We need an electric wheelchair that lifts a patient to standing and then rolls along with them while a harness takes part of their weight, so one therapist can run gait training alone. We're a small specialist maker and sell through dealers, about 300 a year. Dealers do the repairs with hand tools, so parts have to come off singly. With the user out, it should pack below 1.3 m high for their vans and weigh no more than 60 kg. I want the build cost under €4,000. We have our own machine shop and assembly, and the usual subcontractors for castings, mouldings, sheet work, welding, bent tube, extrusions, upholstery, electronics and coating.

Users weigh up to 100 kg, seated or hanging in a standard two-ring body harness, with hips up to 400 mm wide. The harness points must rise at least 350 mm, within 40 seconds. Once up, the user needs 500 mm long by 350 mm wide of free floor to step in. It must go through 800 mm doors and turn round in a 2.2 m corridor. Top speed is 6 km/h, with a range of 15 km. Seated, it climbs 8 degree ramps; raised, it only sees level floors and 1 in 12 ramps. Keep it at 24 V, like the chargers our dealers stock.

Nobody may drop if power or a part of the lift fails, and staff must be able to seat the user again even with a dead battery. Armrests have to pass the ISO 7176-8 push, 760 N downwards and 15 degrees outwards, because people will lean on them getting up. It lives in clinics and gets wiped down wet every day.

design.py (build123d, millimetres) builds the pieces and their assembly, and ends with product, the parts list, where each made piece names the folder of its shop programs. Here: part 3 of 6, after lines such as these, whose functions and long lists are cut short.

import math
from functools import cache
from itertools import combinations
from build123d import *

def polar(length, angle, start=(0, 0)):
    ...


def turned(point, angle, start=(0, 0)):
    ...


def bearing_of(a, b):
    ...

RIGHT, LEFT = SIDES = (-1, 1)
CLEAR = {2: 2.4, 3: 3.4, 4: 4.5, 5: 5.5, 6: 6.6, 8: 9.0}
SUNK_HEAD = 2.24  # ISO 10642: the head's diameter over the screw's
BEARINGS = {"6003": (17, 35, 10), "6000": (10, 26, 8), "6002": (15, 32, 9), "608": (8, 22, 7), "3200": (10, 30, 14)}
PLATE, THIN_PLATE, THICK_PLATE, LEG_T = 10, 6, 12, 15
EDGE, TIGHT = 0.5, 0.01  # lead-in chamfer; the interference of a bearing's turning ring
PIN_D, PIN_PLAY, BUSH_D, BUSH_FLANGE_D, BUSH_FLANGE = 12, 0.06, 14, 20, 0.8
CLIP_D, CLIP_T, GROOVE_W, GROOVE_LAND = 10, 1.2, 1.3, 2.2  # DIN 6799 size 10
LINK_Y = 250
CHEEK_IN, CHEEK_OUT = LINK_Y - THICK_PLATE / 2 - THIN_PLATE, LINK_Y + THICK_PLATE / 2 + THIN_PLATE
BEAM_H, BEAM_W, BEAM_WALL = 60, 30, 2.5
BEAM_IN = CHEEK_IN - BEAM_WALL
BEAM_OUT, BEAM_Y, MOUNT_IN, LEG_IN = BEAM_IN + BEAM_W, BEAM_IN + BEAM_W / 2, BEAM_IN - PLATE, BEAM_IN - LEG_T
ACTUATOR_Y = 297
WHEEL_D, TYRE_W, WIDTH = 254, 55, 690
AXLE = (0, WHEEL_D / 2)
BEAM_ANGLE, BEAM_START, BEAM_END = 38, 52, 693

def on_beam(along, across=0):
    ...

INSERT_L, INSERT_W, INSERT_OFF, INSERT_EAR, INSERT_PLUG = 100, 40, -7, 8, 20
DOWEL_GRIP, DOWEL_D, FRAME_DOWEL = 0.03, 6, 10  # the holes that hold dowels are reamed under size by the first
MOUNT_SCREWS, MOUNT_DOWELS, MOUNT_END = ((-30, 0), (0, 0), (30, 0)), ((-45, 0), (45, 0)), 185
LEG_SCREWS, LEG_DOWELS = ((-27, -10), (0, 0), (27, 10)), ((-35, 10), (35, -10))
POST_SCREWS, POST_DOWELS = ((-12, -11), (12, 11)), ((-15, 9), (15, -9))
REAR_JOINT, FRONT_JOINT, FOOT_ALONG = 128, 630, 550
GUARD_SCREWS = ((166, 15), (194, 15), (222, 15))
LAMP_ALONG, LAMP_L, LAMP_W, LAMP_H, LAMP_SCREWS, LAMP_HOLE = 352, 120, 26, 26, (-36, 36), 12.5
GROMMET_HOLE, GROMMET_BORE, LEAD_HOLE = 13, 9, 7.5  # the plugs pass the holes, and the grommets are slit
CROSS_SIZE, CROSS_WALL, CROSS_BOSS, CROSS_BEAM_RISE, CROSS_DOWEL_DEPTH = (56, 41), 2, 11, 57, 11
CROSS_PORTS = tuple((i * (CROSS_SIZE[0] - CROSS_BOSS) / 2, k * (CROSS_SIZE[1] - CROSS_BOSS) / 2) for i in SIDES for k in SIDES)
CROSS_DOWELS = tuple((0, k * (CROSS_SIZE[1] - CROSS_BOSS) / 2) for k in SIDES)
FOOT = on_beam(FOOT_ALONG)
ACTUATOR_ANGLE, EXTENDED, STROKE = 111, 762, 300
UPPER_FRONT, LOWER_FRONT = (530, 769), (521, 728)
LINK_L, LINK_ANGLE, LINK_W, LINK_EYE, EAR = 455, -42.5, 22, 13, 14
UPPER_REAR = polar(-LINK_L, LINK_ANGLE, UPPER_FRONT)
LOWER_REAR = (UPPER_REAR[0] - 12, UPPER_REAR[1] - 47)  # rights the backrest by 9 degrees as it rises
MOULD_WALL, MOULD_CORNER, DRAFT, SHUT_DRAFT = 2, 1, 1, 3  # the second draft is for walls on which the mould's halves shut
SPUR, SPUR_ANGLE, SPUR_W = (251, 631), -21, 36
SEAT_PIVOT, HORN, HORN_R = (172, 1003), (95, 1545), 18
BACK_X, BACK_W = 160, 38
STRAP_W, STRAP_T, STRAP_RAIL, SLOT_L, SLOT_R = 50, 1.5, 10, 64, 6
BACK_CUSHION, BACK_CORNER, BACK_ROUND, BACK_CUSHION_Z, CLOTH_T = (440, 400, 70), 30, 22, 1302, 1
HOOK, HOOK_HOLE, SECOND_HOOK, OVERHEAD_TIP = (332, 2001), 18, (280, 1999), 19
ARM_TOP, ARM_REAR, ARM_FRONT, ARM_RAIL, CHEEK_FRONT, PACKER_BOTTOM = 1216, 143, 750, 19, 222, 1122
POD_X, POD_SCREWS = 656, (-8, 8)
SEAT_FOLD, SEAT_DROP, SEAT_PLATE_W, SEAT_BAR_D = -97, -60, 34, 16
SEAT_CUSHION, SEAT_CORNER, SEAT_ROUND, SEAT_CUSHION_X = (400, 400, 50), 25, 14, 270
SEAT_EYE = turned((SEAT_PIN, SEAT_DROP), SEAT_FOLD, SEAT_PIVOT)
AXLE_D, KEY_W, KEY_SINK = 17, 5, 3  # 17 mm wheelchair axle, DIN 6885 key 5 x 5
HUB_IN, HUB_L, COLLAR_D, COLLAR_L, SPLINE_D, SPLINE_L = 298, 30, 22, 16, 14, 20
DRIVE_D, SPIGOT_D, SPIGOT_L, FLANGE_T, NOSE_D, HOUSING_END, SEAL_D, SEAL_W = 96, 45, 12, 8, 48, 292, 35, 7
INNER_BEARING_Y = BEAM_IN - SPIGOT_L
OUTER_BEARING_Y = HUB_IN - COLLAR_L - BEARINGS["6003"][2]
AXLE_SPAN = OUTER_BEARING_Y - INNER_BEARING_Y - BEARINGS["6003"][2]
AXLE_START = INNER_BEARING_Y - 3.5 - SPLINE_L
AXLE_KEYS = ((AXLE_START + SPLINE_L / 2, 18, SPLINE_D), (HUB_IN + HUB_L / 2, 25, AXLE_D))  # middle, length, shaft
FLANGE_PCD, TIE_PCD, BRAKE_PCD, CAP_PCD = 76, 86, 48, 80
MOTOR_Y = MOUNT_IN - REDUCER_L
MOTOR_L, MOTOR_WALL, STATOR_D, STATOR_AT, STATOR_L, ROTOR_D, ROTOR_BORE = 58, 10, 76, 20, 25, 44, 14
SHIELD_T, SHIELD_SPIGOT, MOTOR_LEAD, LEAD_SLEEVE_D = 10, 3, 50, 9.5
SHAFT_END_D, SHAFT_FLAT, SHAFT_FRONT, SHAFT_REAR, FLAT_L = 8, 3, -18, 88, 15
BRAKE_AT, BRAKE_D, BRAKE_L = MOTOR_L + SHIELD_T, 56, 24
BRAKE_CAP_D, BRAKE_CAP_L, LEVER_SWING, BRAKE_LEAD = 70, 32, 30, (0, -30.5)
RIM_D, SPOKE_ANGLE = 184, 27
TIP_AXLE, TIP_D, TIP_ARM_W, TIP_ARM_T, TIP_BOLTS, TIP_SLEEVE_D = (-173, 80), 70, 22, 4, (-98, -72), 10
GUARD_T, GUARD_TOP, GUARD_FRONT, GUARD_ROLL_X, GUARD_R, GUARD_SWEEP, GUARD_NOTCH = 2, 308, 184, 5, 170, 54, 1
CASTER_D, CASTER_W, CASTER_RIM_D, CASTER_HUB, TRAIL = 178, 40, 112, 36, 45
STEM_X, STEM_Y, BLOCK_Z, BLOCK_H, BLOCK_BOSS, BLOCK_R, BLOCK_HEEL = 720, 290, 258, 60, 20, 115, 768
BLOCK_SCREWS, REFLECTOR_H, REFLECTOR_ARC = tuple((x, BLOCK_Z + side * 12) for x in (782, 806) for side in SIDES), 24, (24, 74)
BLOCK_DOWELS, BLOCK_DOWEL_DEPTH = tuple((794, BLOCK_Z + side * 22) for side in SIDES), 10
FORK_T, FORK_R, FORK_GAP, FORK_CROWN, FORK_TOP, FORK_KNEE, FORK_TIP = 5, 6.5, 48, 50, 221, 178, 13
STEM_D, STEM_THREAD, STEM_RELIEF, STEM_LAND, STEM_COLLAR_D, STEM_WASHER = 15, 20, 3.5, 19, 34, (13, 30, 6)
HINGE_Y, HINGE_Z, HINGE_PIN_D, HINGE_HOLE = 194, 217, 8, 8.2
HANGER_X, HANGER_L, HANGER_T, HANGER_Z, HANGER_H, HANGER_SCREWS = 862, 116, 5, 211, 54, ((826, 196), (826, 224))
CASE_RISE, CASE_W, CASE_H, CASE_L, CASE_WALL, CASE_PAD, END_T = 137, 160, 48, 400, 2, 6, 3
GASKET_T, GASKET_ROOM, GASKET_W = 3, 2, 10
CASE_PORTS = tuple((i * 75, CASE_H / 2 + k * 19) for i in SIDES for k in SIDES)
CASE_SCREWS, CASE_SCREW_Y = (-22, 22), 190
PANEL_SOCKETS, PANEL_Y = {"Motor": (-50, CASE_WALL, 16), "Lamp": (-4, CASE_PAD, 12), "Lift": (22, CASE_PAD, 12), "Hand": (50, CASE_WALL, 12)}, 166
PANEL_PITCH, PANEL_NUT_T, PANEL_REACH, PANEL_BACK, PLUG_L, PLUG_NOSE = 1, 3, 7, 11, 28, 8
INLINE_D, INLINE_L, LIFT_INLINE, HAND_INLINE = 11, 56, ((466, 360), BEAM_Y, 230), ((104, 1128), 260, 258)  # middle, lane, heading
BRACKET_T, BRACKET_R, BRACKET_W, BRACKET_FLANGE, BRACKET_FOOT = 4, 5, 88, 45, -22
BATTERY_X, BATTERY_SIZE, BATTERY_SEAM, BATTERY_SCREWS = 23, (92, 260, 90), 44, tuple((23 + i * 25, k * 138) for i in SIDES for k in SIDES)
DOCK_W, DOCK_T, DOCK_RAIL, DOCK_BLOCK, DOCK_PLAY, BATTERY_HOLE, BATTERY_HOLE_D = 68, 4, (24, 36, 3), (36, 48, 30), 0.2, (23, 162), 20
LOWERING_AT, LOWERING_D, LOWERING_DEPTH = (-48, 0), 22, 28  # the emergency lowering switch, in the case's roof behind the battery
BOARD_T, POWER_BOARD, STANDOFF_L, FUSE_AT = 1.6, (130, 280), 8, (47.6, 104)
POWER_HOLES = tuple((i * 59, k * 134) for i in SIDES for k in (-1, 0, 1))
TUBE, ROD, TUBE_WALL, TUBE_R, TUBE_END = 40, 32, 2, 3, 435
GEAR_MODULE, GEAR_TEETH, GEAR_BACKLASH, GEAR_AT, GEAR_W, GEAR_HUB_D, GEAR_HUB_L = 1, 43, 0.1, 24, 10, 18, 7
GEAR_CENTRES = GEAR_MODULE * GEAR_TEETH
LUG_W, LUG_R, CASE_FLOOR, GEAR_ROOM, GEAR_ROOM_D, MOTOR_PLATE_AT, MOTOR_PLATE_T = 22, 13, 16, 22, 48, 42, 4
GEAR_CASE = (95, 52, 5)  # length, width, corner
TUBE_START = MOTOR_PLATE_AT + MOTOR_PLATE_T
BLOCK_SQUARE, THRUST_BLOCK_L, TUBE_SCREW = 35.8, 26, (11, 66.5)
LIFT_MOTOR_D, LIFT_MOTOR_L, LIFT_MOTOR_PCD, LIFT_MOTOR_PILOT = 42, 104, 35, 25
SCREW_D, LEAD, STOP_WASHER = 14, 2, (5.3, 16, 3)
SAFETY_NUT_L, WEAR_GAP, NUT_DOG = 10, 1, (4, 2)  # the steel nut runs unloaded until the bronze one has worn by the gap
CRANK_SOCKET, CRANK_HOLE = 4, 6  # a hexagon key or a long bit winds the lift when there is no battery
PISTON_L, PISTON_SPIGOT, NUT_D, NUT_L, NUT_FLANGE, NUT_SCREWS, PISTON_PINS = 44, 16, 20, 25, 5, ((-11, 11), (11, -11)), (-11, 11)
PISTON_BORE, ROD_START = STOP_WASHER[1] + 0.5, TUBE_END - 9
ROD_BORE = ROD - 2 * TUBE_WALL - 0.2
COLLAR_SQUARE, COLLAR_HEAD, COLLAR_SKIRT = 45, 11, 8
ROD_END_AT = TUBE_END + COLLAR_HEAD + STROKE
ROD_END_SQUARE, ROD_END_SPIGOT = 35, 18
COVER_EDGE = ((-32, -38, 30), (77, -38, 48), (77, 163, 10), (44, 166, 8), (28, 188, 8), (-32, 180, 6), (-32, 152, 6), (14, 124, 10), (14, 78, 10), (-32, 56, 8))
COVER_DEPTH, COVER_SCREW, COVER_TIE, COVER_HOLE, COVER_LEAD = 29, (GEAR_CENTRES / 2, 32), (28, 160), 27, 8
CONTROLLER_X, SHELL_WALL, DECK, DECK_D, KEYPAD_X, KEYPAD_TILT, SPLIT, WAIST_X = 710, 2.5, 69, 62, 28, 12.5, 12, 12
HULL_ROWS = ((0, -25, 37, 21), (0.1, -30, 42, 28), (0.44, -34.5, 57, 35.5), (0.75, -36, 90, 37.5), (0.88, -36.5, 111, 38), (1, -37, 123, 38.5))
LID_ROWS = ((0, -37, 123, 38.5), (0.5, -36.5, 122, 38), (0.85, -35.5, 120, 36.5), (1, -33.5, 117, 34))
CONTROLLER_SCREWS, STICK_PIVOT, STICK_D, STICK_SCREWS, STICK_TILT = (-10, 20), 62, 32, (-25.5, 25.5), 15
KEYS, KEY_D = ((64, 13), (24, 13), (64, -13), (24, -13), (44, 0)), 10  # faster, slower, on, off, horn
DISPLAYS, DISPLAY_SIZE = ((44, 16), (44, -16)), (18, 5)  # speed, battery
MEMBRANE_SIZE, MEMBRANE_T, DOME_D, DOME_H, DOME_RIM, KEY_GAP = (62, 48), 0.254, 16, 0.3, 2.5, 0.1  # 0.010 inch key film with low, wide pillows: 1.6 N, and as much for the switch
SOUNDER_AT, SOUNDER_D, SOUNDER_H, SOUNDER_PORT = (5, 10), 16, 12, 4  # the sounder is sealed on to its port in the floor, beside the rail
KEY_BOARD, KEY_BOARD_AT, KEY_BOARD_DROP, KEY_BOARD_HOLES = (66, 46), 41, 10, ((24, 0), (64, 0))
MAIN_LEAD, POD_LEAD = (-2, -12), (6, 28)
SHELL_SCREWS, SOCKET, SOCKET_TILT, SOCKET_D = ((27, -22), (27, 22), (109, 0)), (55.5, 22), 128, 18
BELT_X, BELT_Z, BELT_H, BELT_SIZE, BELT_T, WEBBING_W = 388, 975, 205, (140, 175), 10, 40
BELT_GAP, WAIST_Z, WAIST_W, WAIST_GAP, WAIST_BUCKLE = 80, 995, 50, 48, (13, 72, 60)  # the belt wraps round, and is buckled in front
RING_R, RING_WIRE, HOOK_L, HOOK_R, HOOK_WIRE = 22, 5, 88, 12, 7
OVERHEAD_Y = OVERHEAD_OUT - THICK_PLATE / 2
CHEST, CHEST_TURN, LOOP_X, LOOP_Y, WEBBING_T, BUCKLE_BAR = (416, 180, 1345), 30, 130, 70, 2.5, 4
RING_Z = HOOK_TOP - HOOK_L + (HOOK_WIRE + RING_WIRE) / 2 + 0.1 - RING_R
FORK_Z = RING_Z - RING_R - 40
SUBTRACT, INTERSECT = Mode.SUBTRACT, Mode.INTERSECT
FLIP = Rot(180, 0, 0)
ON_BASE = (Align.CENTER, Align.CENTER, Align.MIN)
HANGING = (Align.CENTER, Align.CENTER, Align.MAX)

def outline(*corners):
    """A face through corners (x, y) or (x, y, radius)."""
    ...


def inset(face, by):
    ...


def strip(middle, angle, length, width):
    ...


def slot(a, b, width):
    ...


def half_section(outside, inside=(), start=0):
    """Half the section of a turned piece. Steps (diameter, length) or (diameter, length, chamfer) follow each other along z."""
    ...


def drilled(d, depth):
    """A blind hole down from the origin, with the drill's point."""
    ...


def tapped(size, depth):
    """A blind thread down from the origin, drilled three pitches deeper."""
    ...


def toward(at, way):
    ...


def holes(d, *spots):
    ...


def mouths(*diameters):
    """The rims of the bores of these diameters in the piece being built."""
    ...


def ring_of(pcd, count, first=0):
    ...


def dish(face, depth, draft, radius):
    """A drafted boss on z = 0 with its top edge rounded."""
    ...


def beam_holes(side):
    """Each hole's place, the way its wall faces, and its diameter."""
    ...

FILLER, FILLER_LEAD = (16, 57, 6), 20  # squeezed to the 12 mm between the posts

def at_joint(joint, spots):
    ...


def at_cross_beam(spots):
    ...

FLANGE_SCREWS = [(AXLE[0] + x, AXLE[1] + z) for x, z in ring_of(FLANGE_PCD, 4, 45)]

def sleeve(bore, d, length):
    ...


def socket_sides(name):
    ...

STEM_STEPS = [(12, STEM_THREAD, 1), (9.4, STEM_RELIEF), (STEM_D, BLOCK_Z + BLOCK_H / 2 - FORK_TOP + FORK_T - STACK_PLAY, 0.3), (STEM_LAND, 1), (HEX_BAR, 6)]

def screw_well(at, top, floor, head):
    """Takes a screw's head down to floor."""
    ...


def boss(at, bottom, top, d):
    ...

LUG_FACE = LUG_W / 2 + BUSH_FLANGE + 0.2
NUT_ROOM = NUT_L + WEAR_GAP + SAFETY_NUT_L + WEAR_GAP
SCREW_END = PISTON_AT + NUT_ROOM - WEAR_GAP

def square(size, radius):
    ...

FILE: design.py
COLLAR_SCREW_AT, STRIP_HOLE_AT = TUBE_END - COLLAR_SKIRT / 2 - 0.5, 85


@cache
def make_outer_tube():
    with BuildPart() as part:
        extrude(square(TUBE, TUBE_R).cut(square(TUBE - 2 * TUBE_WALL, TUBE_R - TUBE_WALL)).face(), TUBE_END - TUBE_START)
        with Locations(toward((TUBE_SCREW[0], 0, TUBE_SCREW[1] - TUBE_START), (0, 1, 0))):
            Hole(CLEAR[4] / 2)
        with Locations(toward((0, 0, COLLAR_SCREW_AT - TUBE_START), (0, 1, 0))):
            Hole(1)
        with Locations(toward((TUBE / 2, MAGNET_AT[1], STRIP_HOLE_AT - TUBE_START), (1, 0, 0))):
            Cylinder(2, TUBE_WALL, align=HANGING, mode=SUBTRACT)
    return part.part


ROD_L = ROD_END_AT - ROD_START


@cache
def make_inner_tube():
    with BuildPart() as part:
        extrude(square(ROD, TUBE_R).cut(square(ROD - 2 * TUBE_WALL, TUBE_R - TUBE_WALL)).face(), ROD_L)
        with Locations(*(toward((x, 0, PISTON_SPIGOT / 2), (0, 1, 0)) for x in PISTON_PINS)):
            Hole((3 - DOWEL_GRIP) / 2)
        with Locations(toward((0, 0, ROD_L - ROD_END_SPIGOT / 2), (1, 0, 0))):
            Hole((5 - DOWEL_GRIP) / 2)
    return part.part


def piston_outline():
    """Slides on all four walls of the outer tube; one corner is set back for the switch strip."""
    w = TUBE / 2 - TUBE_WALL - 0.2
    return outline((-w, -w, 2), (w, -w, 2), (w, 1, 2), (ROD / 2, 5, 9), (ROD / 2, w, 2), (-w, w, 2))


MAGNET_AT, MAGNET_SEAT = (11, 11), (6.2, 3)  # the nut's flange shuts it in


@cache
def make_piston():
    with BuildPart() as part:
        extrude(piston_outline(), PISTON_L)
        extrude(Pos(0, 0, PISTON_L) * square(ROD_BORE, 1.5), PISTON_SPIGOT)
        revolve(half_section([(NUT_D, NUT_ROOM), (PISTON_BORE, PISTON_L + PISTON_SPIGOT - NUT_ROOM)]), Axis.Z, mode=SUBTRACT)
        chamfer(min(mouths(NUT_D), key=lambda rim: rim.arc_center.Z), EDGE)
        with Locations(*(toward((*at, 0), (0, 0, -1)) for at in NUT_SCREWS)):
            add(tapped(4, 13), mode=SUBTRACT)
        with Locations(*(toward((x, 0, PISTON_L + PISTON_SPIGOT / 2), (0, 1, 0)) for x in PISTON_PINS)):
            Hole((3 - DOWEL_GRIP) / 2)
        add(Pos(*MAGNET_AT) * FLIP * drilled(*MAGNET_SEAT), mode=SUBTRACT)
    return part.part


@cache
def make_collar():
    """z = 0 at the outer tube's end."""
    with BuildPart() as part:
        extrude(Pos(0, 0, -COLLAR_SKIRT) * square(COLLAR_SQUARE, 5.5), COLLAR_SKIRT + COLLAR_HEAD)
        extrude(square(TUBE + 0.2, TUBE_R + 0.1), -COLLAR_SKIRT, mode=SUBTRACT)
        extrude(square(ROD + 0.3, TUBE_R + 0.1), COLLAR_HEAD, mode=SUBTRACT)
        with Locations(toward((0, 0, COLLAR_SCREW_AT - TUBE_END), (0, 1, 0))):
            Hole(CLEAR[2] / 2)
    return part.part


ROD_END_TOP = EXTENDED - ROD_END_AT + LUG_R


def rod_lug():
    return strip((0, 0), 0, ROD_END_SQUARE, LUG_W)


@cache
def make_rod_end():
    with BuildPart() as part:
        extrude(square(ROD_END_SQUARE, 3), 2)
        extrude(square(ROD_END_SQUARE, 3) & rod_lug(), ROD_END_TOP)
        extrude(square(ROD_BORE, 1.5), -ROD_END_SPIGOT)
        with Locations(toward((0, 0, EXTENDED - ROD_END_AT), (0, 1, 0))):
            Hole(BUSH_D / 2)
        with Locations(toward((0, 0, -ROD_END_SPIGOT / 2), (1, 0, 0))):
            Hole((5 - DOWEL_GRIP) / 2)
        chamfer(mouths(BUSH_D), EDGE)
    return part.part


@cache
def make_lead_screw():
    journal, _, width = BEARINGS["3200"]
    with BuildPart() as part:
        revolve(half_section([(SHAFT_END_D, MOTOR_PLATE_AT - GEAR_AT - 0.5, EDGE), (journal, TUBE_START - MOTOR_PLATE_AT - 0.6), (8, 1.1), (journal + TIGHT, width),
                              (SCREW_D, SCREW_END - TUBE_START - width, 0.3)], start=GEAR_AT), Axis.Z)
        with Locations((SHAFT_FLAT + 2, 0, GEAR_AT)):
            Box(4, 10, GEAR_W + GEAR_HUB_L, align=ON_BASE, mode=SUBTRACT)
        add(Pos(0, 0, SCREW_END) * tapped(5, 11), mode=SUBTRACT)
    return part.part


@cache
def make_stop_washer():  # the safety nut runs against it if the upper limit switch fails
    return sleeve(*STOP_WASHER)


@cache
def make_lead_nut():
    with BuildPart() as part:
        extrude(square(31, 3), -NUT_FLANGE)
        Cylinder(NUT_D / 2 - 0.02, NUT_L, align=ON_BASE)
        Hole(SCREW_D / 2 + 0.1)
        with Locations(*NUT_SCREWS):
            Hole(CLEAR[4] / 2)
        with Locations((0, 0, NUT_L)):
            Box(NUT_D, NUT_DOG[0], NUT_DOG[1] + WEAR_GAP, align=HANGING, mode=SUBTRACT)
    return part.part


@cache
def make_safety_nut():  # two dogs in the bronze nut keep it from turning; if that nut strips, the piston lands on this one
    dog = NUT_DOG[1] + WEAR_GAP
    with BuildPart() as part:
        add(Pos(0, 0, -dog) * sleeve(SCREW_D + 0.2, NUT_D - 0.4, dog + SAFETY_NUT_L))
        with Locations(*((0, side * (NUT_D + NUT_DOG[0]) / 2) for side in SIDES)):
            Box(NUT_D, NUT_D, dog, align=HANGING, mode=SUBTRACT)
    return part.part


def gear_outline():
    """Involute teeth of 20 degrees, the first along +x."""
    pitch = GEAR_MODULE * GEAR_TEETH / 2
    base, root, tip = pitch * math.cos(math.radians(20)), pitch - 1.25 * GEAR_MODULE, pitch + GEAR_MODULE
    involute = lambda r: math.sqrt(r * r / base / base - 1) - math.acos(base / r)
    half = lambda r: math.degrees((math.pi * GEAR_MODULE / 2 - GEAR_BACKLASH) / 2 / pitch + involute(pitch) - involute(r))
    edges = []
    for k in range(GEAR_TEETH):
        at = k * 360 / GEAR_TEETH
        up, down = ([polar(r, at + way * half(r)) for r in (root, pitch, tip)] for way in SIDES)
        edges += [Edge.make_three_point_arc(*up), Edge.make_line(up[-1], down[-1]), Edge.make_three_point_arc(*down[::-1]),
                  Edge.make_line(down[0], polar(root, at + 360 / GEAR_TEETH - half(root)))]
    return Face(Wire(edges))


@cache
def make_lift_gear():
    with BuildPart() as part:
        extrude(gear_outline(), GEAR_W)
        Cylinder(GEAR_HUB_D / 2, GEAR_W + GEAR_HUB_L, align=ON_BASE)
        Hole(SHAFT_END_D / 2 + 0.01)
        with Locations(toward((GEAR_HUB_D / 2, 0, GEAR_W + GEAR_HUB_L / 2), (1, 0, 0))):
            Hole(2, GEAR_HUB_D / 2)
    return part.part

@cache
def make_lift_motor():
    with BuildPart() as part:
        revolve(half_section([(LIFT_MOTOR_PILOT - 0.03, 2), (LIFT_MOTOR_D, 36, EDGE), (LIFT_MOTOR_D - 1, LIFT_MOTOR_L - 48), (34, 12, 1)],
                             [(SHAFT_END_D + 0.1, 32), (0, LIFT_MOTOR_L - 30)], -2), Axis.Z)
        with PolarLocations(LIFT_MOTOR_PCD / 2, 4, 45):
            Hole(2, 8)
    return part.part


@cache
def make_lift_motor_shaft():
    with BuildPart() as part:
        revolve(half_section([(SHAFT_END_D, TUBE_START - GEAR_AT + 29.8, EDGE)], start=GEAR_AT - TUBE_START), Axis.Z)
        with Locations((SHAFT_FLAT + 2, 0, GEAR_AT - TUBE_START)):
            Box(4, 10, GEAR_W + GEAR_HUB_L, align=ON_BASE, mode=SUBTRACT)
        add(hex_socket(CRANK_SOCKET, GEAR_AT - TUBE_START + 5, 5), mode=SUBTRACT)
    return part.part


@cache
def make_switch_strip():
    with BuildPart() as part:
        Box(1.4, 8, TUBE_END - STRIP_HOLE_AT + 4, align=(Align.MAX, Align.CENTER, Align.MIN))
    return part.part


TIE_FLOOR, TIE_WELL, TIE_HOLE = {RIGHT: 12, LEFT: 4}, {RIGHT: 4.5, LEFT: 7.2}, {RIGHT: 2.6, LEFT: 4}


def cover_form(hand):
    """The cover as its mould's cavity sees it: filled."""
    with BuildPart() as part:
        add(dish(outline(*COVER_EDGE), COVER_DEPTH, SHUT_DRAFT, 4))
        add(screw_well(COVER_SCREW, COVER_DEPTH, COVER_DEPTH - 1, 8.2), mode=SUBTRACT)
        add(screw_well(COVER_TIE, COVER_DEPTH, TIE_FLOOR[hand], TIE_WELL[hand]), mode=SUBTRACT)
    return part.part


def actuator_cover(hand):
    """Half of the shell round gears and motor, in the actuator's x and z."""
    room = COVER_DEPTH - MOULD_WALL
    with BuildPart() as part:
        add(dish(outline(*COVER_EDGE), COVER_DEPTH, SHUT_DRAFT, 4))
        add(dish(inset(outline(*COVER_EDGE), MOULD_WALL), room, SHUT_DRAFT, 2), mode=SUBTRACT)
        add(dish(strip((0, TUBE_START + 80), 0, TUBE + 1.2, 160), TUBE / 2 + 0.3, DRAFT, 0), mode=SUBTRACT)
        add([dish(strip((x, COVER_EDGE[0][1]), 0, d, 14), d / 2, DRAFT, 0) for x, d in ((COVER_LEAD, LEAD_HOLE), (GEAR_CENTRES, CRANK_HOLE))], mode=SUBTRACT)
        add([boss(COVER_SCREW, GEAR_CASE[1] / 2, room + 1, 12), boss(COVER_TIE, 0, room + 1, TIE_WELL[hand] + 3.2)])
        add(screw_well(COVER_SCREW, COVER_DEPTH, COVER_DEPTH - 1, 8.2), mode=SUBTRACT)
        Hole(COVER_HOLE / 2)
        with Locations(COVER_SCREW):
            Hole(CLEAR[4] / 2)
        add(screw_well(COVER_TIE, COVER_DEPTH, TIE_FLOOR[hand], TIE_WELL[hand]), mode=SUBTRACT)
        add(screw_well(COVER_TIE, TIE_FLOOR[hand], 0, TIE_HOLE[hand]), mode=SUBTRACT)
        if hand == LEFT:
            mirror(about=Plane.XY, mode=Mode.REPLACE)
    return part.part


@cache
def make_actuator_cover_right():
    return actuator_cover(RIGHT)


@cache
def make_actuator_cover_left():
    return actuator_cover(LEFT)


@cache
def make_blanking_plug():
    with BuildPart() as part:
        revolve(half_section([(COVER_HOLE + 0.8, 2, 0.3), (COVER_HOLE, MOULD_WALL), (COVER_HOLE + 4, 1, 0.4)], [(COVER_HOLE - 2, 2 + MOULD_WALL), (0, 1)], -2 - MOULD_WALL), Axis.Z)
    return part.part


# ---------------------------------------------------------------- hand controller

KEYPAD = Pos(KEYPAD_X, 0, DECK) * Rot(0, -KEYPAD_TILT, 0)
SOCKET_PLACE = Pos(SOCKET[0], 0, SOCKET[1]) * Rot(0, SOCKET_TILT, 0)
SEAM = KEYPAD * Pos(0, 0, -SPLIT)
BOARD_TOP, SLOPE = -KEY_BOARD_DROP, math.tan(math.radians(KEYPAD_TILT))
LID_H = SPLIT * math.hypot(1, SLOPE)


def seam_z(x):
    return DECK - LID_H + (x - KEYPAD_X) * SLOPE


def smooth_rows(rows, count):
    """Rows at even steps, on curves that pass through the given ones and never overshoot them."""
    steps = [b[0] - a[0] for a, b in zip(rows, rows[1:])]
    rates = [[(v - u) / h for u, v in zip(a, b)] for a, b, h in zip(rows, rows[1:], steps)]
    slopes = [rates[0], *([2 * p * q / (p + q) if p * q > 0 else 0 for p, q in zip(a, b)] for a, b in zip(rates, rates[1:])), rates[-1]]
    for i in range(count):
        s, k = i / (count - 1), 0
        while k < len(steps) - 1 and s > steps[k]:
            s, k = s - steps[k], k + 1
        t, h = s / steps[k], steps[k]
        yield [(1 + 2 * t) * (1 - t) ** 2 * a + t * (1 - t) ** 2 * h * p + t * t * (3 - 2 * t) * b + t * t * (t - 1) * h * q
               for a, b, p, q in zip(rows[k], rows[k + 1], slopes[k], slopes[k + 1])]


def plan_oval(rear, front, half, height):
    """A full oval seen from above; height gives z for each x."""
    points = []
    for k in range(32):
        c, s = polar(1, 180 + 360 * k / 32)
        r = (abs(c) ** 3 + abs(s) ** 3) ** (-1 / 3)
        x = WAIST_X + r * c * (front - WAIST_X if c > 0 else WAIST_X - rear)
        points.append((x, half * r * s, height(x)))
    return Wire([Edge.make_spline(points, periodic=True, parameters=list(range(33)))])


@cache
def hull(wall=0.0):
    """The lower shell's outside, or with wall the room in it."""
    rows, ovals = list(smooth_rows(HULL_ROWS, 12)), []
    for k, (up, *reach) in enumerate(rows):
        a, b = rows[max(k - 1, 0)], rows[min(k + 1, len(rows) - 1)]
        lean = [math.hypot(1, (q - p) / (b[0] - a[0]) / seam_z(WAIST_X)) for p, q in zip(a[1:], b[1:])]
        rear, front, half = (size - way * wall * min(more, 1.7) for size, way, more in zip(reach, (-1, 1, 1), lean))
        ovals.append(plan_oval(rear, front, half, lambda x: up * seam_z(x)))
    return Solid.make_loft(ovals) & Solid.make_box(300, 100, 100, Plane(origin=(-100, -50, wall))) if wall else Solid.make_loft(ovals)


@cache
def lid(wall=0.0):
    """The upper shell's outside with the joystick's deck, or with wall the room in it."""
    body = Solid.make_loft([plan_oval(rear + wall, front - wall, half - wall, lambda x: seam_z(x) + up * (LID_H - wall)) for up, rear, front, half in smooth_rows(LID_ROWS, 7)])
    low = seam_z(-DECK_D / 2) + 1
    deck = Pos(0, 0, low) * dish(holes(DECK_D + 3 - 2 * wall, (0, 0))[0], DECK - wall - low, 2 * DRAFT, 3 - wall)
    return body + (deck & SEAM * Solid.make_box(300, 100, 100, Plane(origin=(-150, -50, 0.5))))


def on_keypad(spots, depth=0.0):
    return [KEYPAD * Pos(*at, depth) for at in spots]


def cone(at, low, high, d, way):
    """A drafted post or hole of diameter d at its narrow end, which is the upper one for way = +1."""
    wide = d / 2 + (high - low) * math.tan(math.radians(DRAFT))
    return Solid.make_cone(*(wide, d / 2)[::way], high - low, Plane(origin=(*at, low)))


def peg(place, d, low, high):
    return place * Solid.make_cylinder(d / 2, high - low, Plane.XY.offset(low))


def under(place):
    return place * Solid.make_box(400, 200, 200, Plane(origin=(-200, -100, -200)))


def under_keypad(spots, depth):
    return [tuple(at.position)[:2] for at in on_keypad(spots, depth)]


SHELL_SEATS = [(x, y, seam_z(x) - 3.5) for x, y in SHELL_SCREWS]
KEY_BOARD_PILOTS = [(at, 1.8, 5.5) for at in on_keypad(KEY_BOARD_HOLES, BOARD_TOP)]
POD_HOLE = toward((HULL_ROWS[2][1] - 2, *POD_LEAD), (1, 0, 0))


@cache
def controller_top_moulding():
    posts = [cone(at, 40, 100, 6.4, -1) for at in SHELL_SCREWS] + [cone((0, y), DECK - 9, DECK, 6, -1) for y in STICK_SCREWS]
    posts += [cone(at, 55, 90, 5.2, -1) - under(KEYPAD * Pos(0, 0, BOARD_TOP)) for at in under_keypad(KEY_BOARD_HOLES, BOARD_TOP + 2.5)]
    with BuildPart() as part:
        add(lid() - (lid(SHELL_WALL) - posts))
        add([cone((0, 0), DECK - 6, DECK + 1, STICK_D + 0.6, 1), *(peg(Pos(0, y), 2.3, DECK - 10, DECK + 1) for y in STICK_SCREWS)], mode=SUBTRACT)
        add([cone(at, 60, 95, KEY_D + 1.2, 1) for at in under_keypad(KEYS, -SHELL_WALL / 2)], mode=SUBTRACT)
        add([Pos(0, 0, 60) * dish(strip(at, 0, DISPLAY_SIZE[0] + 1.8, DISPLAY_SIZE[1] + 1.2), 35, DRAFT, 0) for at in under_keypad(DISPLAYS, -SHELL_WALL / 2)], mode=SUBTRACT)
        add([peg(Pos(x, y), 2.3, 40, seam_z(x) + 7.5) for x, y in SHELL_SCREWS], mode=SUBTRACT)
    return part.part


@cache
def make_controller_top():
    with BuildPart() as part:
        add(controller_top_moulding())
        add([at * FLIP * drilled(d, depth) for at, d, depth in KEY_BOARD_PILOTS], mode=SUBTRACT)
    return part.part


def socket_seat(wall):
    """A flat for the charge socket that draws with the shell."""
    rim = SOCKET_PLACE * Pos(0, 0, -wall) * Wire.make_circle(14.5 - wall)
    return Solid.make_loft([rim, Pos(0, 0, 20) * SOCKET_PLACE * Pos(0, 0, -wall) * Wire.make_circle(15.5 - wall)], ruled=True)


@cache
def controller_bottom_form():
    """The lower shell as its mould's cavity sees it: filled."""
    with BuildPart() as part:
        add([hull(), socket_seat(0)])
        add([cone((x, y), -1, z, 6.2, 1) for x, y, z in SHELL_SEATS], mode=SUBTRACT)
    return part.part


@cache
def controller_bottom_moulding():
    posts = [cone((x, y), -1, z + 6, 10, 1) for x, y, z in SHELL_SEATS] + [cone((x, 0), -1, 12, 7.5, 1) for x in CONTROLLER_SCREWS]
    posts += [cone(SOUNDER_AT, -1, SHELL_WALL + 3, SOUNDER_D + 3.4, 1)]
    with BuildPart() as part:
        add(controller_bottom_form() - ((hull(SHELL_WALL) + socket_seat(3)) - posts))
        add([peg(Pos(x, y), 3.3, z - 1, z + 6) for x, y, z in SHELL_SEATS] + [cone((x, 0), -1, 13, 3.1, -1) for x in CONTROLLER_SCREWS], mode=SUBTRACT)
        add([peg(Pos(*MAIN_LEAD), LEAD_HOLE, -1, 5), peg(Pos(*SOUNDER_AT), SOUNDER_PORT, -1, 5)], mode=SUBTRACT)
        add(cone(SOUNDER_AT, SHELL_WALL, SHELL_WALL + 4, SOUNDER_D + 0.3, -1), mode=SUBTRACT)
    return part.part


@cache
def make_controller_bottom():
    with BuildPart() as part:
        add(controller_bottom_moulding())
        add([peg(SOCKET_PLACE, SOCKET_D, -8, 1), peg(POD_HOLE, 3.6, 0, 9)], mode=SUBTRACT)
    return part.part


@cache
def make_key_board():
    with BuildPart() as part:
        with BuildSketch():
            Rectangle(*KEY_BOARD)
            add(holes(2.4, *((u - KEY_BOARD_AT, y) for u, y in KEY_BOARD_HOLES)), mode=SUBTRACT)
        extrude(amount=BOARD_T)
    return part.part


def key_domes(more):
    """Over the keys, about the membrane's middle."""
    return [Solid.make_cone(DOME_D / 2 + more / 16, DOME_D / 2 - DOME_RIM + more / 16, DOME_H, Plane(origin=(u - KEYS[-1][0], y, more))) for u, y in KEYS]


@cache
def make_keypad_membrane():  # stuck over the keys and displays, it keeps water out; the pillows are free of glue
    with BuildPart() as part:
        Box(*MEMBRANE_SIZE, MEMBRANE_T, align=ON_BASE)
        add(key_domes(MEMBRANE_T))
        add(key_domes(0), mode=SUBTRACT)
    return part.part


@cache
def make_key_switch():
    with BuildPart() as part:
        Box(6, 6, 4, align=ON_BASE)
        revolve(half_section([(3.5, 6), (KEY_D, KEY_BOARD_DROP + DOME_H - KEY_GAP - 6, 0.8)]), Axis.Z)
    return part.part


@cache
def make_display():
    with BuildPart() as part:
        Box(*DISPLAY_SIZE, KEY_BOARD_DROP, align=ON_BASE)
    return part.part


@cache
def make_charge_socket():
    with BuildPart() as part:
        revolve(half_section([(SOCKET_D - 2, 10), (SOCKET_D + 0.8, 2, 0.3), (SOCKET_D, 3), (SOCKET_D + 5, 1.5, EDGE)], [(0, 6), (15, 10.5)], -15), Axis.Z)
        with Locations((0, 0, -9)), PolarLocations(4, 3):
            Cylinder(1.2, 8, align=ON_BASE)
    return part.part


@cache
def make_sounder():  # its mouth faces down
    with BuildPart() as part:
        revolve(half_section([(SOUNDER_D, SOUNDER_H, EDGE)], [(SOUNDER_PORT - 1, 2), (0, SOUNDER_H - 2)]), Axis.Z)
    return part.part


@cache
def make_joystick_base():
    """z = 0 at the stick's pivot."""
    deck = DECK - STICK_PIVOT
    with BuildPart() as part:
        with Locations((0, 0, deck)):
            Cylinder(STICK_D / 2, 30, align=HANGING)
        extrude(Pos(0, 0, deck) * holes(42, (0, 0))[0].fuse(slot(*((0, y) for y in STICK_SCREWS), 9)).face(), 2)
        Sphere(15)
        Sphere(6.05, mode=SUBTRACT)
        revolve(Plane.XZ * outline((0, 0), (3, 0), (8, 16), (0, 16)), Axis.Z, mode=SUBTRACT)
        with Locations(*((0, y) for y in STICK_SCREWS)):
            Hole(1.65)
    return part.part


@cache
def make_joystick():
    folds = [(18.5, 14.5), (18.5, 17, 1), (13, 20), (17, 23, 1), (10, 27), (13.5, 30, 1), (6, 35), (7.5, 44, 20), (7, 67, 5), (0, 67)]
    with BuildPart() as part:
        revolve(Plane.XZ * outline((0, 14.5), *folds), Axis.Z)
        Sphere(15.2, mode=SUBTRACT)
        Sphere(6)
        Cylinder(2.5, 20, align=ON_BASE)
    return part.part


@cache
def make_lift_keys():
    with BuildPart() as part:
        add(dish(strip((0, 0), 0, 28, 46).fillet_2d(8, strip((0, 0), 0, 28, 46).vertices()), 36, 2, 4))
        with Locations((0, -10, 36), (0, 10, 36)):
            Cylinder(6, 2, align=ON_BASE)
        with Locations(*((x, 0) for x in POD_SCREWS)):
            Hole(2, 9)
    return part.part


# ---------------------------------------------------------------- harness

@cache
def make_snap_hook():
    """Hangs from z = 0, in the plane x = 0; its gate is on the left."""
    with BuildPart() as part:
        with Locations((0, 0, -HOOK_R), (0, 0, HOOK_R - HOOK_L)):
            Torus(HOOK_R, HOOK_WIRE / 2, rotation=(0, 90, 0))
        with Locations((0, 0, -HOOK_L / 2)):
            Box(20, 60, HOOK_L - 2 * HOOK_R, mode=SUBTRACT)
            with Locations((0, -HOOK_R)):
                Cylinder(HOOK_WIRE / 2, HOOK_L - 2 * HOOK_R)
    return part.part


@cache
def make_hook_gate():
    straight = (HOOK_L - 2 * HOOK_R - 26) / 2
    with BuildPart() as part:
        revolve(half_section([(HOOK_WIRE, straight), (HOOK_WIRE + 2, 26, 1), (HOOK_WIRE, straight)]), Axis.Z)
    return part.part


@cache
def make_strap_ring():
    with BuildPart() as part:
        Torus(RING_R, RING_WIRE / 2, rotation=(90, 0, 0))
    return part.part


def on_belt(angle, grow=0.0):
    """A point of the belt's outer face, and the way the belt runs there."""
    a, b = (size + grow for size in BELT_SIZE)
    c, s = polar(1, angle)
    return (BELT_X + a * c, b * s), math.degrees(math.atan(-b * c / (a * s)))


def webbing(*stations, width=WEBBING_W):
    """A strap through stations ((x, y), the way its width lies, z)."""
    return Solid.make_loft([(Pos(0, 0, z) * strip(at, way, width, WEBBING_T)).outer_wire() for at, way, z in stations], ruled=True)


def buckle_places(side):
    return [Pos(HOOK[0], side * OVERHEAD_Y, FORK_Z + 14), Pos(CHEST[0], side * CHEST[1], CHEST[2]) * Rot(0, 0, -side * CHEST_TURN),
            Pos(BELT_X + LOOP_X, side * LOOP_Y, BELT_Z - 16) * Rot(0, 0, 90)]


@cache
def make_belt():
    with BuildPart() as part:
        with BuildSketch():
            Ellipse(*BELT_SIZE)
            Ellipse(*(size - BELT_T for size in BELT_SIZE), mode=SUBTRACT)
            add(strip((BELT_SIZE[0], 0), 0, BELT_GAP, BELT_GAP), mode=SUBTRACT)
        extrude(amount=BELT_H)
    return part.part


def waist_strap():
    """Its plan about the belt's middle, open in front."""
    with BuildSketch(mode=Mode.PRIVATE) as plan:
        Ellipse(*(size + 4 for size in BELT_SIZE))
        Ellipse(*(size - 2 for size in BELT_SIZE), mode=SUBTRACT)
        add(strip((BELT_SIZE[0], 0), 0, WAIST_GAP, WAIST_GAP), mode=SUBTRACT)
    return plan.face()


@cache
def make_waist_buckle(side):
    """Half of the buckle that closes and tightens the belt, about the belt's middle: the tongue is on the right."""
    thick, width, high = WAIST_BUCKLE
    with BuildPart() as part:
        with BuildSketch(Plane.YZ.offset(BELT_SIZE[0] - thick / 2)):
            RectangleRounded(width, high, 8)
            tongue = outline((-width, -high), (-8, -high), (-8, -15), (6, -15, 5), (6, 15, 5), (-8, 15), (-8, high), (-width, high))
            add(tongue, mode=INTERSECT if side == RIGHT else SUBTRACT)
        extrude(amount=thick)
        extrude(waist_strap(), WAIST_W / 2, both=True, mode=SUBTRACT)
    return part.part


@cache
def make_harness():
    """The webbing: a waist strap, two hanging straps on each side, and two leg loops."""
    top, waist, loop, t = BELT_Z + BELT_H, WAIST_Z, RING_Z - RING_R, WEBBING_T
    with BuildPart() as part:
        extrude(Pos(BELT_X, 0, waist) * waist_strap(), WAIST_W, dir=(0, 0, 1))
        for side in SIDES:
            y, chest = side * OVERHEAD_Y, ((CHEST[0], side * CHEST[1]), -side * CHEST_TURN)
            with Locations((HOOK[0], y, loop - 2)):  # the loop that holds the ring
                Box(26, 10, 18)
            with Locations((HOOK[0], y, RING_Z)):
                Torus(RING_R, RING_WIRE / 2 + 0.05, rotation=(90, 0, 0), mode=SUBTRACT)
            rear, front, hung = on_belt(side * 143, 1), on_belt(side * 50, 1), ((HOOK[0], y), 0)
            add(webbing((*hung, loop - 8), (*hung, FORK_Z), ((rear[0][0] - 20, side * 170), side * 25, 1335), (*rear, top + 10), (*rear, waist + 10)))
            add(webbing((*hung, FORK_Z + 1), (*chest, CHEST[2] + 15), (*chest, CHEST[2] - 15), (*front, top + 10), (*front, waist + 10)))
            with BuildSketch(Plane.XZ.offset(-side * LOOP_Y)):
                x = [BELT_X + way * (LOOP_X + t / 2) for way in SIDES]
                add(outline((x[0], waist + 10), (x[0], BELT_Z - 10), (x[0] + 30, 800, 70), (x[1], 775, 50), (x[1], waist + 10)))
                add(outline((x[0] + t, waist + 15), (x[0] + t, BELT_Z - 10), (x[0] + 32, 800 + t, 68), (x[1] - t, 775 + t, 48), (x[1] - t, waist + 15)), mode=SUBTRACT)
            extrude(amount=WEBBING_W / 2, both=True)
            with Locations(*buckle_places(side)):  # each strap is wrapped round its buckle's bar
                Cylinder(BUCKLE_BAR / 2 + t, WEBBING_W - 2, rotation=(0, 90, 0))
                Cylinder(BUCKLE_BAR / 2 + 0.05, WEBBING_W + 2, rotation=(0, 90, 0), mode=SUBTRACT)
        with BuildSketch(Plane(origin=(BELT_X, 0, BELT_Z))):
            Ellipse(*BELT_SIZE)
        extrude(amount=BELT_H, mode=SUBTRACT)
    return part.part


@cache
def make_buckle():
    with BuildPart() as part:
        Box(WEBBING_W + 10, WEBBING_T + 5, 22)
        fillet(part.edges().filter_by(Axis.Y), 4)
        Box(WEBBING_W + 0.2, WEBBING_T + 0.1, 22, mode=SUBTRACT)
        Box(WEBBING_W + 0.2, WEBBING_T + 5, 12, mode=SUBTRACT)
        Cylinder(BUCKLE_BAR / 2, WEBBING_W + 4, rotation=(0, 90, 0))
    return part.part


# ---------------------------------------------------------------- standard parts

def hex_socket(af, top, depth):
    return Solid.extrude(Pos(0, 0, top) * outline(*ring_of(af / math.cos(math.pi / 6), 6)), (0, 0, -depth))


@cache
def make_button_screw(d, length):
    head, high, af = {3: (5.7, 1.65, 2), 4: (7.6, 2.2, 2.5), 5: (9.5, 2.75, 3), 6: (10.5, 3.3, 4), 8: (14, 4.4, 5)}[d]
    with BuildPart() as part:
        revolve(Plane.XZ * outline((0, -length), (d / 2 - 0.4, -length), (d / 2, 0.4 - length), (d / 2, 0), (head / 2, 0), (head / 2, 0.15 * high), (0.45 * head, 0.4 * high),
                                   (0.35 * d, high), (0, high)), Axis.Z)
        add(hex_socket(af, high, high / 2), mode=SUBTRACT)
    return part.part


@cache
def make_cap_screw(d, length):
    head, af = {2: (3.8, 1.5), 3: (5.5, 2.5), 4: (7, 3), 5: (8.5, 4), 6: (10, 5), 8: (13, 6)}[d]
    with BuildPart() as part:
        revolve(half_section([(d, length, 0.1 * d), (head, d, 0.05 * d)], start=-length), Axis.Z)
        add(hex_socket(af, d, d / 2), mode=SUBTRACT)
    return part.part


@cache
def make_countersunk_screw(d, length):
    head, af = SUNK_HEAD * d / 2, {4: 2.5, 5: 3, 6: 4}[d]
    with BuildPart() as part:
        revolve(Plane.XZ * outline((0, -length), (0.4 * d, -length), (d / 2, 0.1 * d - length), (d / 2, d / 2 - head), (head, 0), (0, 0)), Axis.Z)
        add(hex_socket(af, 0, 0.4 * d), mode=SUBTRACT)
    return part.part


@cache
def make_set_screw(d, length):
    with BuildPart() as part:
        revolve(half_section([(d, length, 0.4)], start=-length), Axis.Z)
        add(hex_socket(d / 2, 0, 1.5), mode=SUBTRACT)
    return part.part


@cache
def make_tapping_screw(d, length):
    with BuildPart() as part:
        revolve(Plane.XZ * outline((0, -length), (0.1 * d, -length), (d / 2, 0.8 * d - length), (d / 2, 0), (0.95 * d, 0), (0.95 * d, 0.48 * d), (0.62 * d, 0.83 * d), (0, 0.83 * d)), Axis.Z)
        with Locations((0, 0, 0.83 * d)), PolarLocations(0, 2, 0, 180):
            Box(0.9 * d, 0.2 * d, 0.8 * d, mode=SUBTRACT)
    return part.part


@cache
def make_locknut(d):
    af, body, high = {6: (10, 5.2, 7), 8: (13, 6.8, 9.2), 10: (16, 8.4, 11.4), 12: (18, 10.8, 14.4)}[d]
    with BuildPart() as part:
        with BuildSketch():
            RegularPolygon(af / 2, 6, major_radius=False)
        extrude(amount=body)
        with Locations((0, 0, body)):
            Cone(0.47 * af, 0.4 * af, high - body, align=ON_BASE)
        Hole(d / 2)
    return part.part


@cache
def make_washer(bore, d, thick):
    return sleeve(bore, d, thick)


@cache
def make_e_clip(groove):
    outside, thick = {6: (12, 0.7), 8: (16, 1), 10: (20, CLIP_T)}[groove]
    with BuildPart() as part:
        with BuildSketch():
            Circle(outside / 2)
            Circle(groove / 2, mode=SUBTRACT)
            add(strip((groove, 0), 0, 2 * groove, 0.8 * groove), mode=SUBTRACT)
        extrude(amount=thick)
    return part.part


@cache
def make_dowel(d, length):
    with BuildPart() as part:
        revolve(half_section([(d, length, 0.1 * d)]), Axis.Z)
    return part.part


@cache
def make_ring(size, outer):
    """The outer or the inner ring of a sealed ball bearing."""
    bore, d, width = BEARINGS[size]
    split = bore + 0.32 * (d - bore)
    return sleeve(split + 0.2, d, width) if outer else sleeve(bore, split, width)


# ---------------------------------------------------------------- where each copy stands

def xyz(at, y):
    return [at[0], y, at[1]]


def facing(way, at, y, angle=0):
    """z toward way along y; x turned by angle as seen from the right."""
    return Pos(*xyz(at, y)) * Rot(-90 * way, 0, 0) * Rot(0, 0, -way * angle)


def outward(side, at, y, angle=0):
    return facing(side, at, side * y, angle)


def inward(side, at, y, angle=0):
    return facing(-side, at, side * y, angle)


def upright(side, at, inner, thick, angle=0):
    """A plate drawn as a side view, in the lane that starts at inner."""
    return facing(RIGHT, at, -inner if side == RIGHT else inner + thick, angle)


def tilted(at, y, angle):
    return Pos(*xyz(at, y)) * Rot(0, -angle, 0)


def both(place):
    """The right side's copies, then the left's."""
    return [at for found in map(place, SIDES) for at in (found if isinstance(found, list) else [found])]


def on_seat(x, z=SEAT_DROP):
    return turned((x, z), SEAT_FOLD, SEAT_PIVOT)


def on_link(along, across=0):
    return turned((along, across), LINK_ANGLE, UPPER_FRONT)


CASE = tilted(on_beam(REAR_JOINT, CASE_RISE), 0, BEAM_ANGLE)
CONTROLLER = Pos(CONTROLLER_X, RIGHT * LINK_Y, ARM_TOP)
BOARD_Z = CASE_WALL + STANDOFF_L
WHEEL_Y, CASTER_AXLE, LEVER_ANGLE = (WIDTH - TYRE_W) / 2, (STEM_X - TRAIL, CASTER_D / 2), 90 - LEVER_SWING / 2
LINK_IN, LINK_EYES = LINK_Y - PLATE / 2, (UPPER_FRONT, LOWER_FRONT, UPPER_REAR, LOWER_REAR)
CHEEK_LANES, SEAT_LINK_ANGLE = (CHEEK_IN, CHEEK_OUT - THIN_PLATE), bearing_of(SPUR, SEAT_EYE)
TIP_LANES = (MOUNT_IN - TIP_ARM_T, BEAM_IN + PLATE)
TIP_SCREWS = [(x, TIP_AXLE[1]) for x in (*TIP_BOLTS, TIP_AXLE[0])]
BLOCK_TOP, BLOCK_BOTTOM = BLOCK_Z + BLOCK_H / 2, BLOCK_Z - BLOCK_H / 2
RAIL_X, RAIL_Z = BACK_X - BACK_W / 2 + STRAP_RAIL / 2, SEAT_DROP + (SEAT_PLATE_W - STRAP_RAIL) / 2
BACK_FACE = Pos(RAIL_X + STRAP_RAIL / 2 + STRAP_T, 0, BACK_CUSHION_Z) * Rot(0, 90, 0)
SEAT_FACE = tilted(on_seat(SEAT_CUSHION_X, RAIL_Z + STRAP_RAIL / 2 + STRAP_T), 0, SEAT_FOLD)


def on_side_beam(side):
    return tilted(AXLE, side * BEAM_Y, BEAM_ANGLE)


def on_axle(side, y):
    return outward(side, AXLE, y, SPOKE_ANGLE)


def on_motor(side, z=0.0):
    """z runs inward from the reducer, and y upward."""
    return inward(side, AXLE, MOTOR_Y - z, 90 * (1 - side))


def on_stem(side, z):
    return Pos(STEM_X, side * STEM_Y, z)


def on_caster(side, y):
    return facing(RIGHT, CASTER_AXLE, side * STEM_Y + y)


def on_block(side):
    return on_stem(side, BLOCK_Z) * Rot(90 * (1 - side), 0, 0)


def on_hinge(side):
    return Pos(HANGER_X, side * HINGE_Y, HINGE_Z)


def on_actuator(side, z=0.0, at=(0, 0)):
    return tilted(FOOT, side * ACTUATOR_Y, ACTUATOR_ANGLE - 90) * Pos(*at, z)


def on_gear(side, k, z):
    """On the lead screw's axis, or the motor's; the flat points across the chair."""
    return on_actuator(side, z, (k * GEAR_CENTRES, 0)) * Rot(0, 0, 90 - 180 * k)


def across_actuator(side, way, at, y):
    """at is (toward the motor, along the actuator); z points toward way."""
    return on_actuator(side) * facing(way, at, way * y)


def pin_start(side, at, steps):
    return outward(side, at, ACTUATOR_Y + LUG_FACE - sum(step[1] for step in steps))


def on_socket(name, z=0.0):
    return [CASE * Pos(PANEL_SOCKETS[name][0], s * PANEL_Y, z) for s in socket_sides(name)]


def in_line(side, middle, lane, heading):
    return toward(xyz(middle, side * lane), xyz(polar(1, heading), 0))


PLACES = {
    "Right beam": [on_side_beam(RIGHT)],
    "Left beam": [on_side_beam(LEFT)],
    "Beam insert": both(lambda s: upright(s, on_beam(FRONT_JOINT, INSERT_OFF), CHEEK_IN + THIN_PLATE, THICK_PLATE, BEAM_ANGLE)),
    "Rear insert": both(lambda s: upright(s, on_beam(REAR_JOINT, INSERT_OFF), CHEEK_IN, THICK_PLATE, BEAM_ANGLE)),
    "Post": both(lambda s: upright(s, UPPER_FRONT, CHEEK_LANES[0], THIN_PLATE)),
    "Right outer post": [upright(RIGHT, UPPER_FRONT, CHEEK_LANES[1], THIN_PLATE)],
    "Left outer post": [upright(LEFT, UPPER_FRONT, CHEEK_LANES[1], THIN_PLATE)],
    "Post dowel": both(lambda s: [outward(s, at, CHEEK_IN) for at in at_joint(FRONT_JOINT, POST_DOWELS)]),
    "Post screw": both(lambda s: [outward(s, at, CHEEK_OUT) for at in at_joint(FRONT_JOINT, POST_SCREWS)]),
    "Leg": both(lambda s: upright(s, SPUR, LEG_IN, LEG_T)),
    "Leg dowel": both(lambda s: [outward(s, at, LEG_IN) for at in at_joint(FRONT_JOINT, LEG_DOWELS)]),
    "Leg screw": both(lambda s: [inward(s, at, LEG_IN) for at in at_joint(FRONT_JOINT, LEG_SCREWS)]),
    "Mount dowel": both(lambda s: [outward(s, at, MOUNT_IN) for at in at_joint(REAR_JOINT, MOUNT_DOWELS)]),
    "Drive mount": both(lambda s: upright(s, AXLE, MOUNT_IN, PLATE)),
    "Case bracket": both(lambda s: tilted(on_beam(REAR_JOINT), s * MOUNT_IN, BEAM_ANGLE) * Rot(0, 0, 90 * (1 + s))),
    "Mount screw": both(lambda s: [inward(s, at, MOUNT_IN - BRACKET_T) for at in at_joint(REAR_JOINT, MOUNT_SCREWS)]),
    "Cross beam": [tilted(on_beam(REAR_JOINT, CROSS_BEAM_RISE), 0, BEAM_ANGLE)],
    "Cross beam screw": both(lambda s: [outward(s, at, BEAM_IN) for at in at_cross_beam(CROSS_PORTS)]),
    "Cross beam dowel": both(lambda s: [inward(s, at, BEAM_IN) for at in at_cross_beam(CROSS_DOWELS)]),
    "Beam filler": both(lambda s: on_side_beam(s) * toward((BEAM_END - FILLER[2], s * (LINK_Y - BEAM_Y), 0), (1, 0, 0)) * Rot(0, 0, 90)),
    "Grommet": both(lambda s: [on_side_beam(s) * toward(at, way) for at, way, d in beam_holes(s) if d == GROMMET_HOLE]),
    "Side lamp": both(lambda s: on_side_beam(s) * Pos(LAMP_ALONG, 0, BEAM_H / 2)),
    "Lamp screw": both(lambda s: [on_side_beam(s) * Pos(LAMP_ALONG + x, 0, BEAM_H / 2 + 9) for x in LAMP_SCREWS]),
    "Right mudguard": [Pos(*xyz(AXLE, RIGHT * BEAM_OUT))],
    "Left mudguard": [Pos(*xyz(AXLE, LEFT * BEAM_OUT))],
    "Mudguard screw": both(lambda s: [outward(s, on_beam(*at), BEAM_OUT + GUARD_T) for at in GUARD_SCREWS]),
    "Anti-tip arm": both(lambda s: [upright(s, TIP_AXLE, y, TIP_ARM_T) for y in TIP_LANES]),
    "Anti-tip packer": both(lambda s: upright(s, TIP_SCREWS[0], BEAM_IN, PLATE)),
    "Anti-tip sleeve": both(lambda s: outward(s, TIP_AXLE, MOUNT_IN)),
    "Anti-tip wheel": both(lambda s: outward(s, TIP_AXLE, BEAM_IN)),
    "Anti-tip screw": both(lambda s: [outward(s, at, TIP_LANES[1] + TIP_ARM_T) for at in TIP_SCREWS]),
    "Anti-tip nut": both(lambda s: [inward(s, at, TIP_LANES[0]) for at in TIP_SCREWS]),

    "Controller case": [CASE],
    "Case gasket": both(lambda s: CASE * outward(s, (0, CASE_H / 2), (CASE_L + GASKET_ROOM - GASKET_T) / 2)),
    "Case end": both(lambda s: CASE * outward(s, (0, CASE_H / 2), CASE_L / 2 + GASKET_ROOM)),
    "Case end screw": both(lambda s: [CASE * outward(s, at, CASE_L / 2 + GASKET_ROOM + END_T) for at in CASE_PORTS]),
    "Case screw": both(lambda s: [CASE * Pos(x, s * CASE_SCREW_Y, -BRACKET_T) * FLIP for x in CASE_SCREWS]),
    **{f"{name} socket": on_socket(name) for name in PANEL_SOCKETS},
    **{f"{name} plug": on_socket(name, -PANEL_REACH) for name in PANEL_SOCKETS},

    "Motor socket nut": on_socket("Motor", -PANEL_NUT_T),
    "Socket nut": [at for name in ("Lamp", "Lift", "Hand") for at in on_socket(name, -PANEL_NUT_T)],
    "Lift lead connector": both(lambda s: in_line(s, *LIFT_INLINE)),
    "Hand lead connector": [in_line(RIGHT, *HAND_INLINE)],
    "Power board": [CASE * Pos(0, 0, BOARD_Z)],
    "Gap pad": [CASE * Pos(0, 0, CASE_PAD)],
    "Standoff": [CASE * Pos(*at, CASE_WALL) for at in POWER_HOLES],
    "Board screw": [CASE * Pos(*at, BOARD_Z + BOARD_T) for at in POWER_HOLES],
    "Standoff screw": [CASE * Pos(*at) * FLIP for at in POWER_HOLES],
    "Battery": [CASE * Pos(BATTERY_X, 0, CASE_H)],
    "Battery dock": [CASE * Pos(BATTERY_X, 0, CASE_H)],
    "Lowering switch": [CASE * Pos(*LOWERING_AT, CASE_H)],
    "Battery screw": [CASE * Pos(*at, CASE_H + DOCK_T) for at in BATTERY_SCREWS],

    "Axle housing": both(lambda s: outward(s, AXLE, INNER_BEARING_Y)),
    "Axle bearing outer": both(lambda s: [on_axle(s, y) for y in (INNER_BEARING_Y, OUTER_BEARING_Y)]),
    "Axle bearing inner": both(lambda s: [on_axle(s, y) for y in (INNER_BEARING_Y, OUTER_BEARING_Y)]),
    "Axle sleeve": both(lambda s: on_axle(s, OUTER_BEARING_Y - AXLE_SPAN)),
    "Lip seal": both(lambda s: on_axle(s, HOUSING_END - SEAL_W)),
    "Axle": both(lambda s: on_axle(s, AXLE_START)),
    "Circlip": both(lambda s: on_axle(s, INNER_BEARING_Y - 1.05)),
    "Reducer key": both(lambda s: on_axle(s, AXLE_KEYS[0][0]) * Pos(SPLINE_D / 2 - KEY_SINK, 0)),
    "Wheel key": both(lambda s: on_axle(s, AXLE_KEYS[1][0]) * Pos(AXLE_D / 2 - KEY_SINK, 0)),
    "Reducer": both(lambda s: outward(s, AXLE, MOTOR_Y)),
    "Reducer output": both(lambda s: on_axle(s, AXLE_START)),
    "Reducer input": both(lambda s: on_motor(s, SHAFT_FRONT - 1)),
    "Flange screw": both(lambda s: [outward(s, at, BEAM_IN + FLANGE_T) for at in FLANGE_SCREWS]),
    "Motor housing": both(on_motor),
    "Lead sleeve": both(lambda s: on_motor(s) * toward((0, DRIVE_D / 2, MOTOR_LEAD), (0, 1, 0))),
    "Stator": both(lambda s: on_motor(s, STATOR_AT)),
    "Rotor": both(lambda s: on_motor(s, STATOR_AT)),
    "Rotor shaft": both(on_motor),
    "Rotor bearing outer": both(lambda s: [on_motor(s, z) for z in (MOTOR_WALL - BEARINGS["6000"][2], MOTOR_L - SHIELD_SPIGOT)]),
    "Rotor bearing inner": both(lambda s: [on_motor(s, z) for z in (MOTOR_WALL - BEARINGS["6000"][2], MOTOR_L - SHIELD_SPIGOT)]),
    "Wave washer": both(lambda s: on_motor(s, MOTOR_L - SHIELD_SPIGOT + BEARINGS["6000"][2])),
    "End shield": both(lambda s: on_motor(s, MOTOR_L)),
    "Tie screw": both(lambda s: [on_motor(s, BRAKE_AT) * Pos(*at) for at in ring_of(TIE_PCD, 4, 45)]),
    "Brake": both(lambda s: on_motor(s, BRAKE_AT)),
    "Brake disc": both(lambda s: on_motor(s, BRAKE_AT)),
    "Brake lever": both(lambda s: on_motor(s, BRAKE_AT) * Rot(0, 0, 90 + s * (90 - LEVER_ANGLE))),
    "Brake screw": both(lambda s: [on_motor(s, BRAKE_AT + BRAKE_L) * Pos(*at) for at in ring_of(BRAKE_PCD, 3)]),
    "Brake cap": both(lambda s: on_motor(s, BRAKE_AT)),
    "Brake cap screw": both(lambda s: [on_motor(s, BRAKE_AT + 3) * Pos(*at) for at in ring_of(CAP_PCD, 2)]),
    "Rear rim": both(lambda s: on_axle(s, WHEEL_Y)),
    "Rear tyre": both(lambda s: on_axle(s, WHEEL_Y)),
    "Wheel disc": both(lambda s: on_axle(s, WHEEL_Y)),
    "Wheel washer": both(lambda s: on_axle(s, HUB_IN + HUB_L)),
    "Wheel screw": both(lambda s: on_axle(s, HUB_IN + HUB_L + 2)),
    "Hub cap": both(lambda s: on_axle(s, HUB_IN + HUB_L)),

    "Caster block": both(on_block),
    "Reflector": both(on_block),
    "Block screw": both(lambda s: [inward(s, at, LEG_IN) for at in BLOCK_SCREWS]),
    "Block dowel": both(lambda s: [outward(s, at, LEG_IN) for at in BLOCK_DOWELS]),
    "Stem bearing outer": both(lambda s: [on_stem(s, z) for z in (BLOCK_BOTTOM, BLOCK_TOP - BEARINGS["6002"][2])]),
    "Stem bearing inner": both(lambda s: [on_stem(s, z) for z in (BLOCK_BOTTOM, BLOCK_TOP - BEARINGS["6002"][2])]),
    "Stem sleeve": both(lambda s: on_stem(s, BLOCK_BOTTOM + BEARINGS["6002"][2])),
    "Stem collar": both(lambda s: on_stem(s, FORK_TOP)),
    "Caster stem": both(lambda s: on_stem(s, BLOCK_TOP - sum(step[1] for step in STEM_STEPS[:3]))),
    "Caster fork": both(lambda s: on_stem(s, 0)),
    "Stem washer": both(lambda s: on_stem(s, FORK_TOP - FORK_T) * FLIP),
    "Stem nut": both(lambda s: on_stem(s, FORK_TOP - FORK_T - STEM_WASHER[2]) * FLIP),
    "Caster rim": both(lambda s: on_caster(s, 0)),
    "Caster tyre": both(lambda s: on_caster(s, 0)),
    "Hub bearing outer": both(lambda s: [on_caster(s, y) for y in (BEARINGS["608"][2] - CASTER_HUB / 2, CASTER_HUB / 2)]),
    "Hub bearing inner": both(lambda s: [on_caster(s, y) for y in (BEARINGS["608"][2] - CASTER_HUB / 2, CASTER_HUB / 2)]),
    "Hub sleeve": both(lambda s: on_caster(s, CASTER_HUB / 2 - BEARINGS["608"][2])),
    "Hub collar": both(lambda s: [on_caster(s, y) for y in (-CASTER_HUB / 2, FORK_GAP / 2)]),
    "Caster axle": both(lambda s: outward(s, CASTER_AXLE, STEM_Y + FORK_GAP / 2 + FORK_T)),
    "Caster axle nut": both(lambda s: inward(s, CASTER_AXLE, STEM_Y - FORK_GAP / 2 - FORK_T)),
    "Right hanger": [on_hinge(RIGHT)],
    "Left hanger": [on_hinge(LEFT)],
    "Hanger screw": both(lambda s: [inward(s, at, LEG_IN - HANGER_T) for at in HANGER_SCREWS]),
    "Footplate": both(lambda s: on_hinge(s) * Rot(0, 0, 90 * (1 - s))),
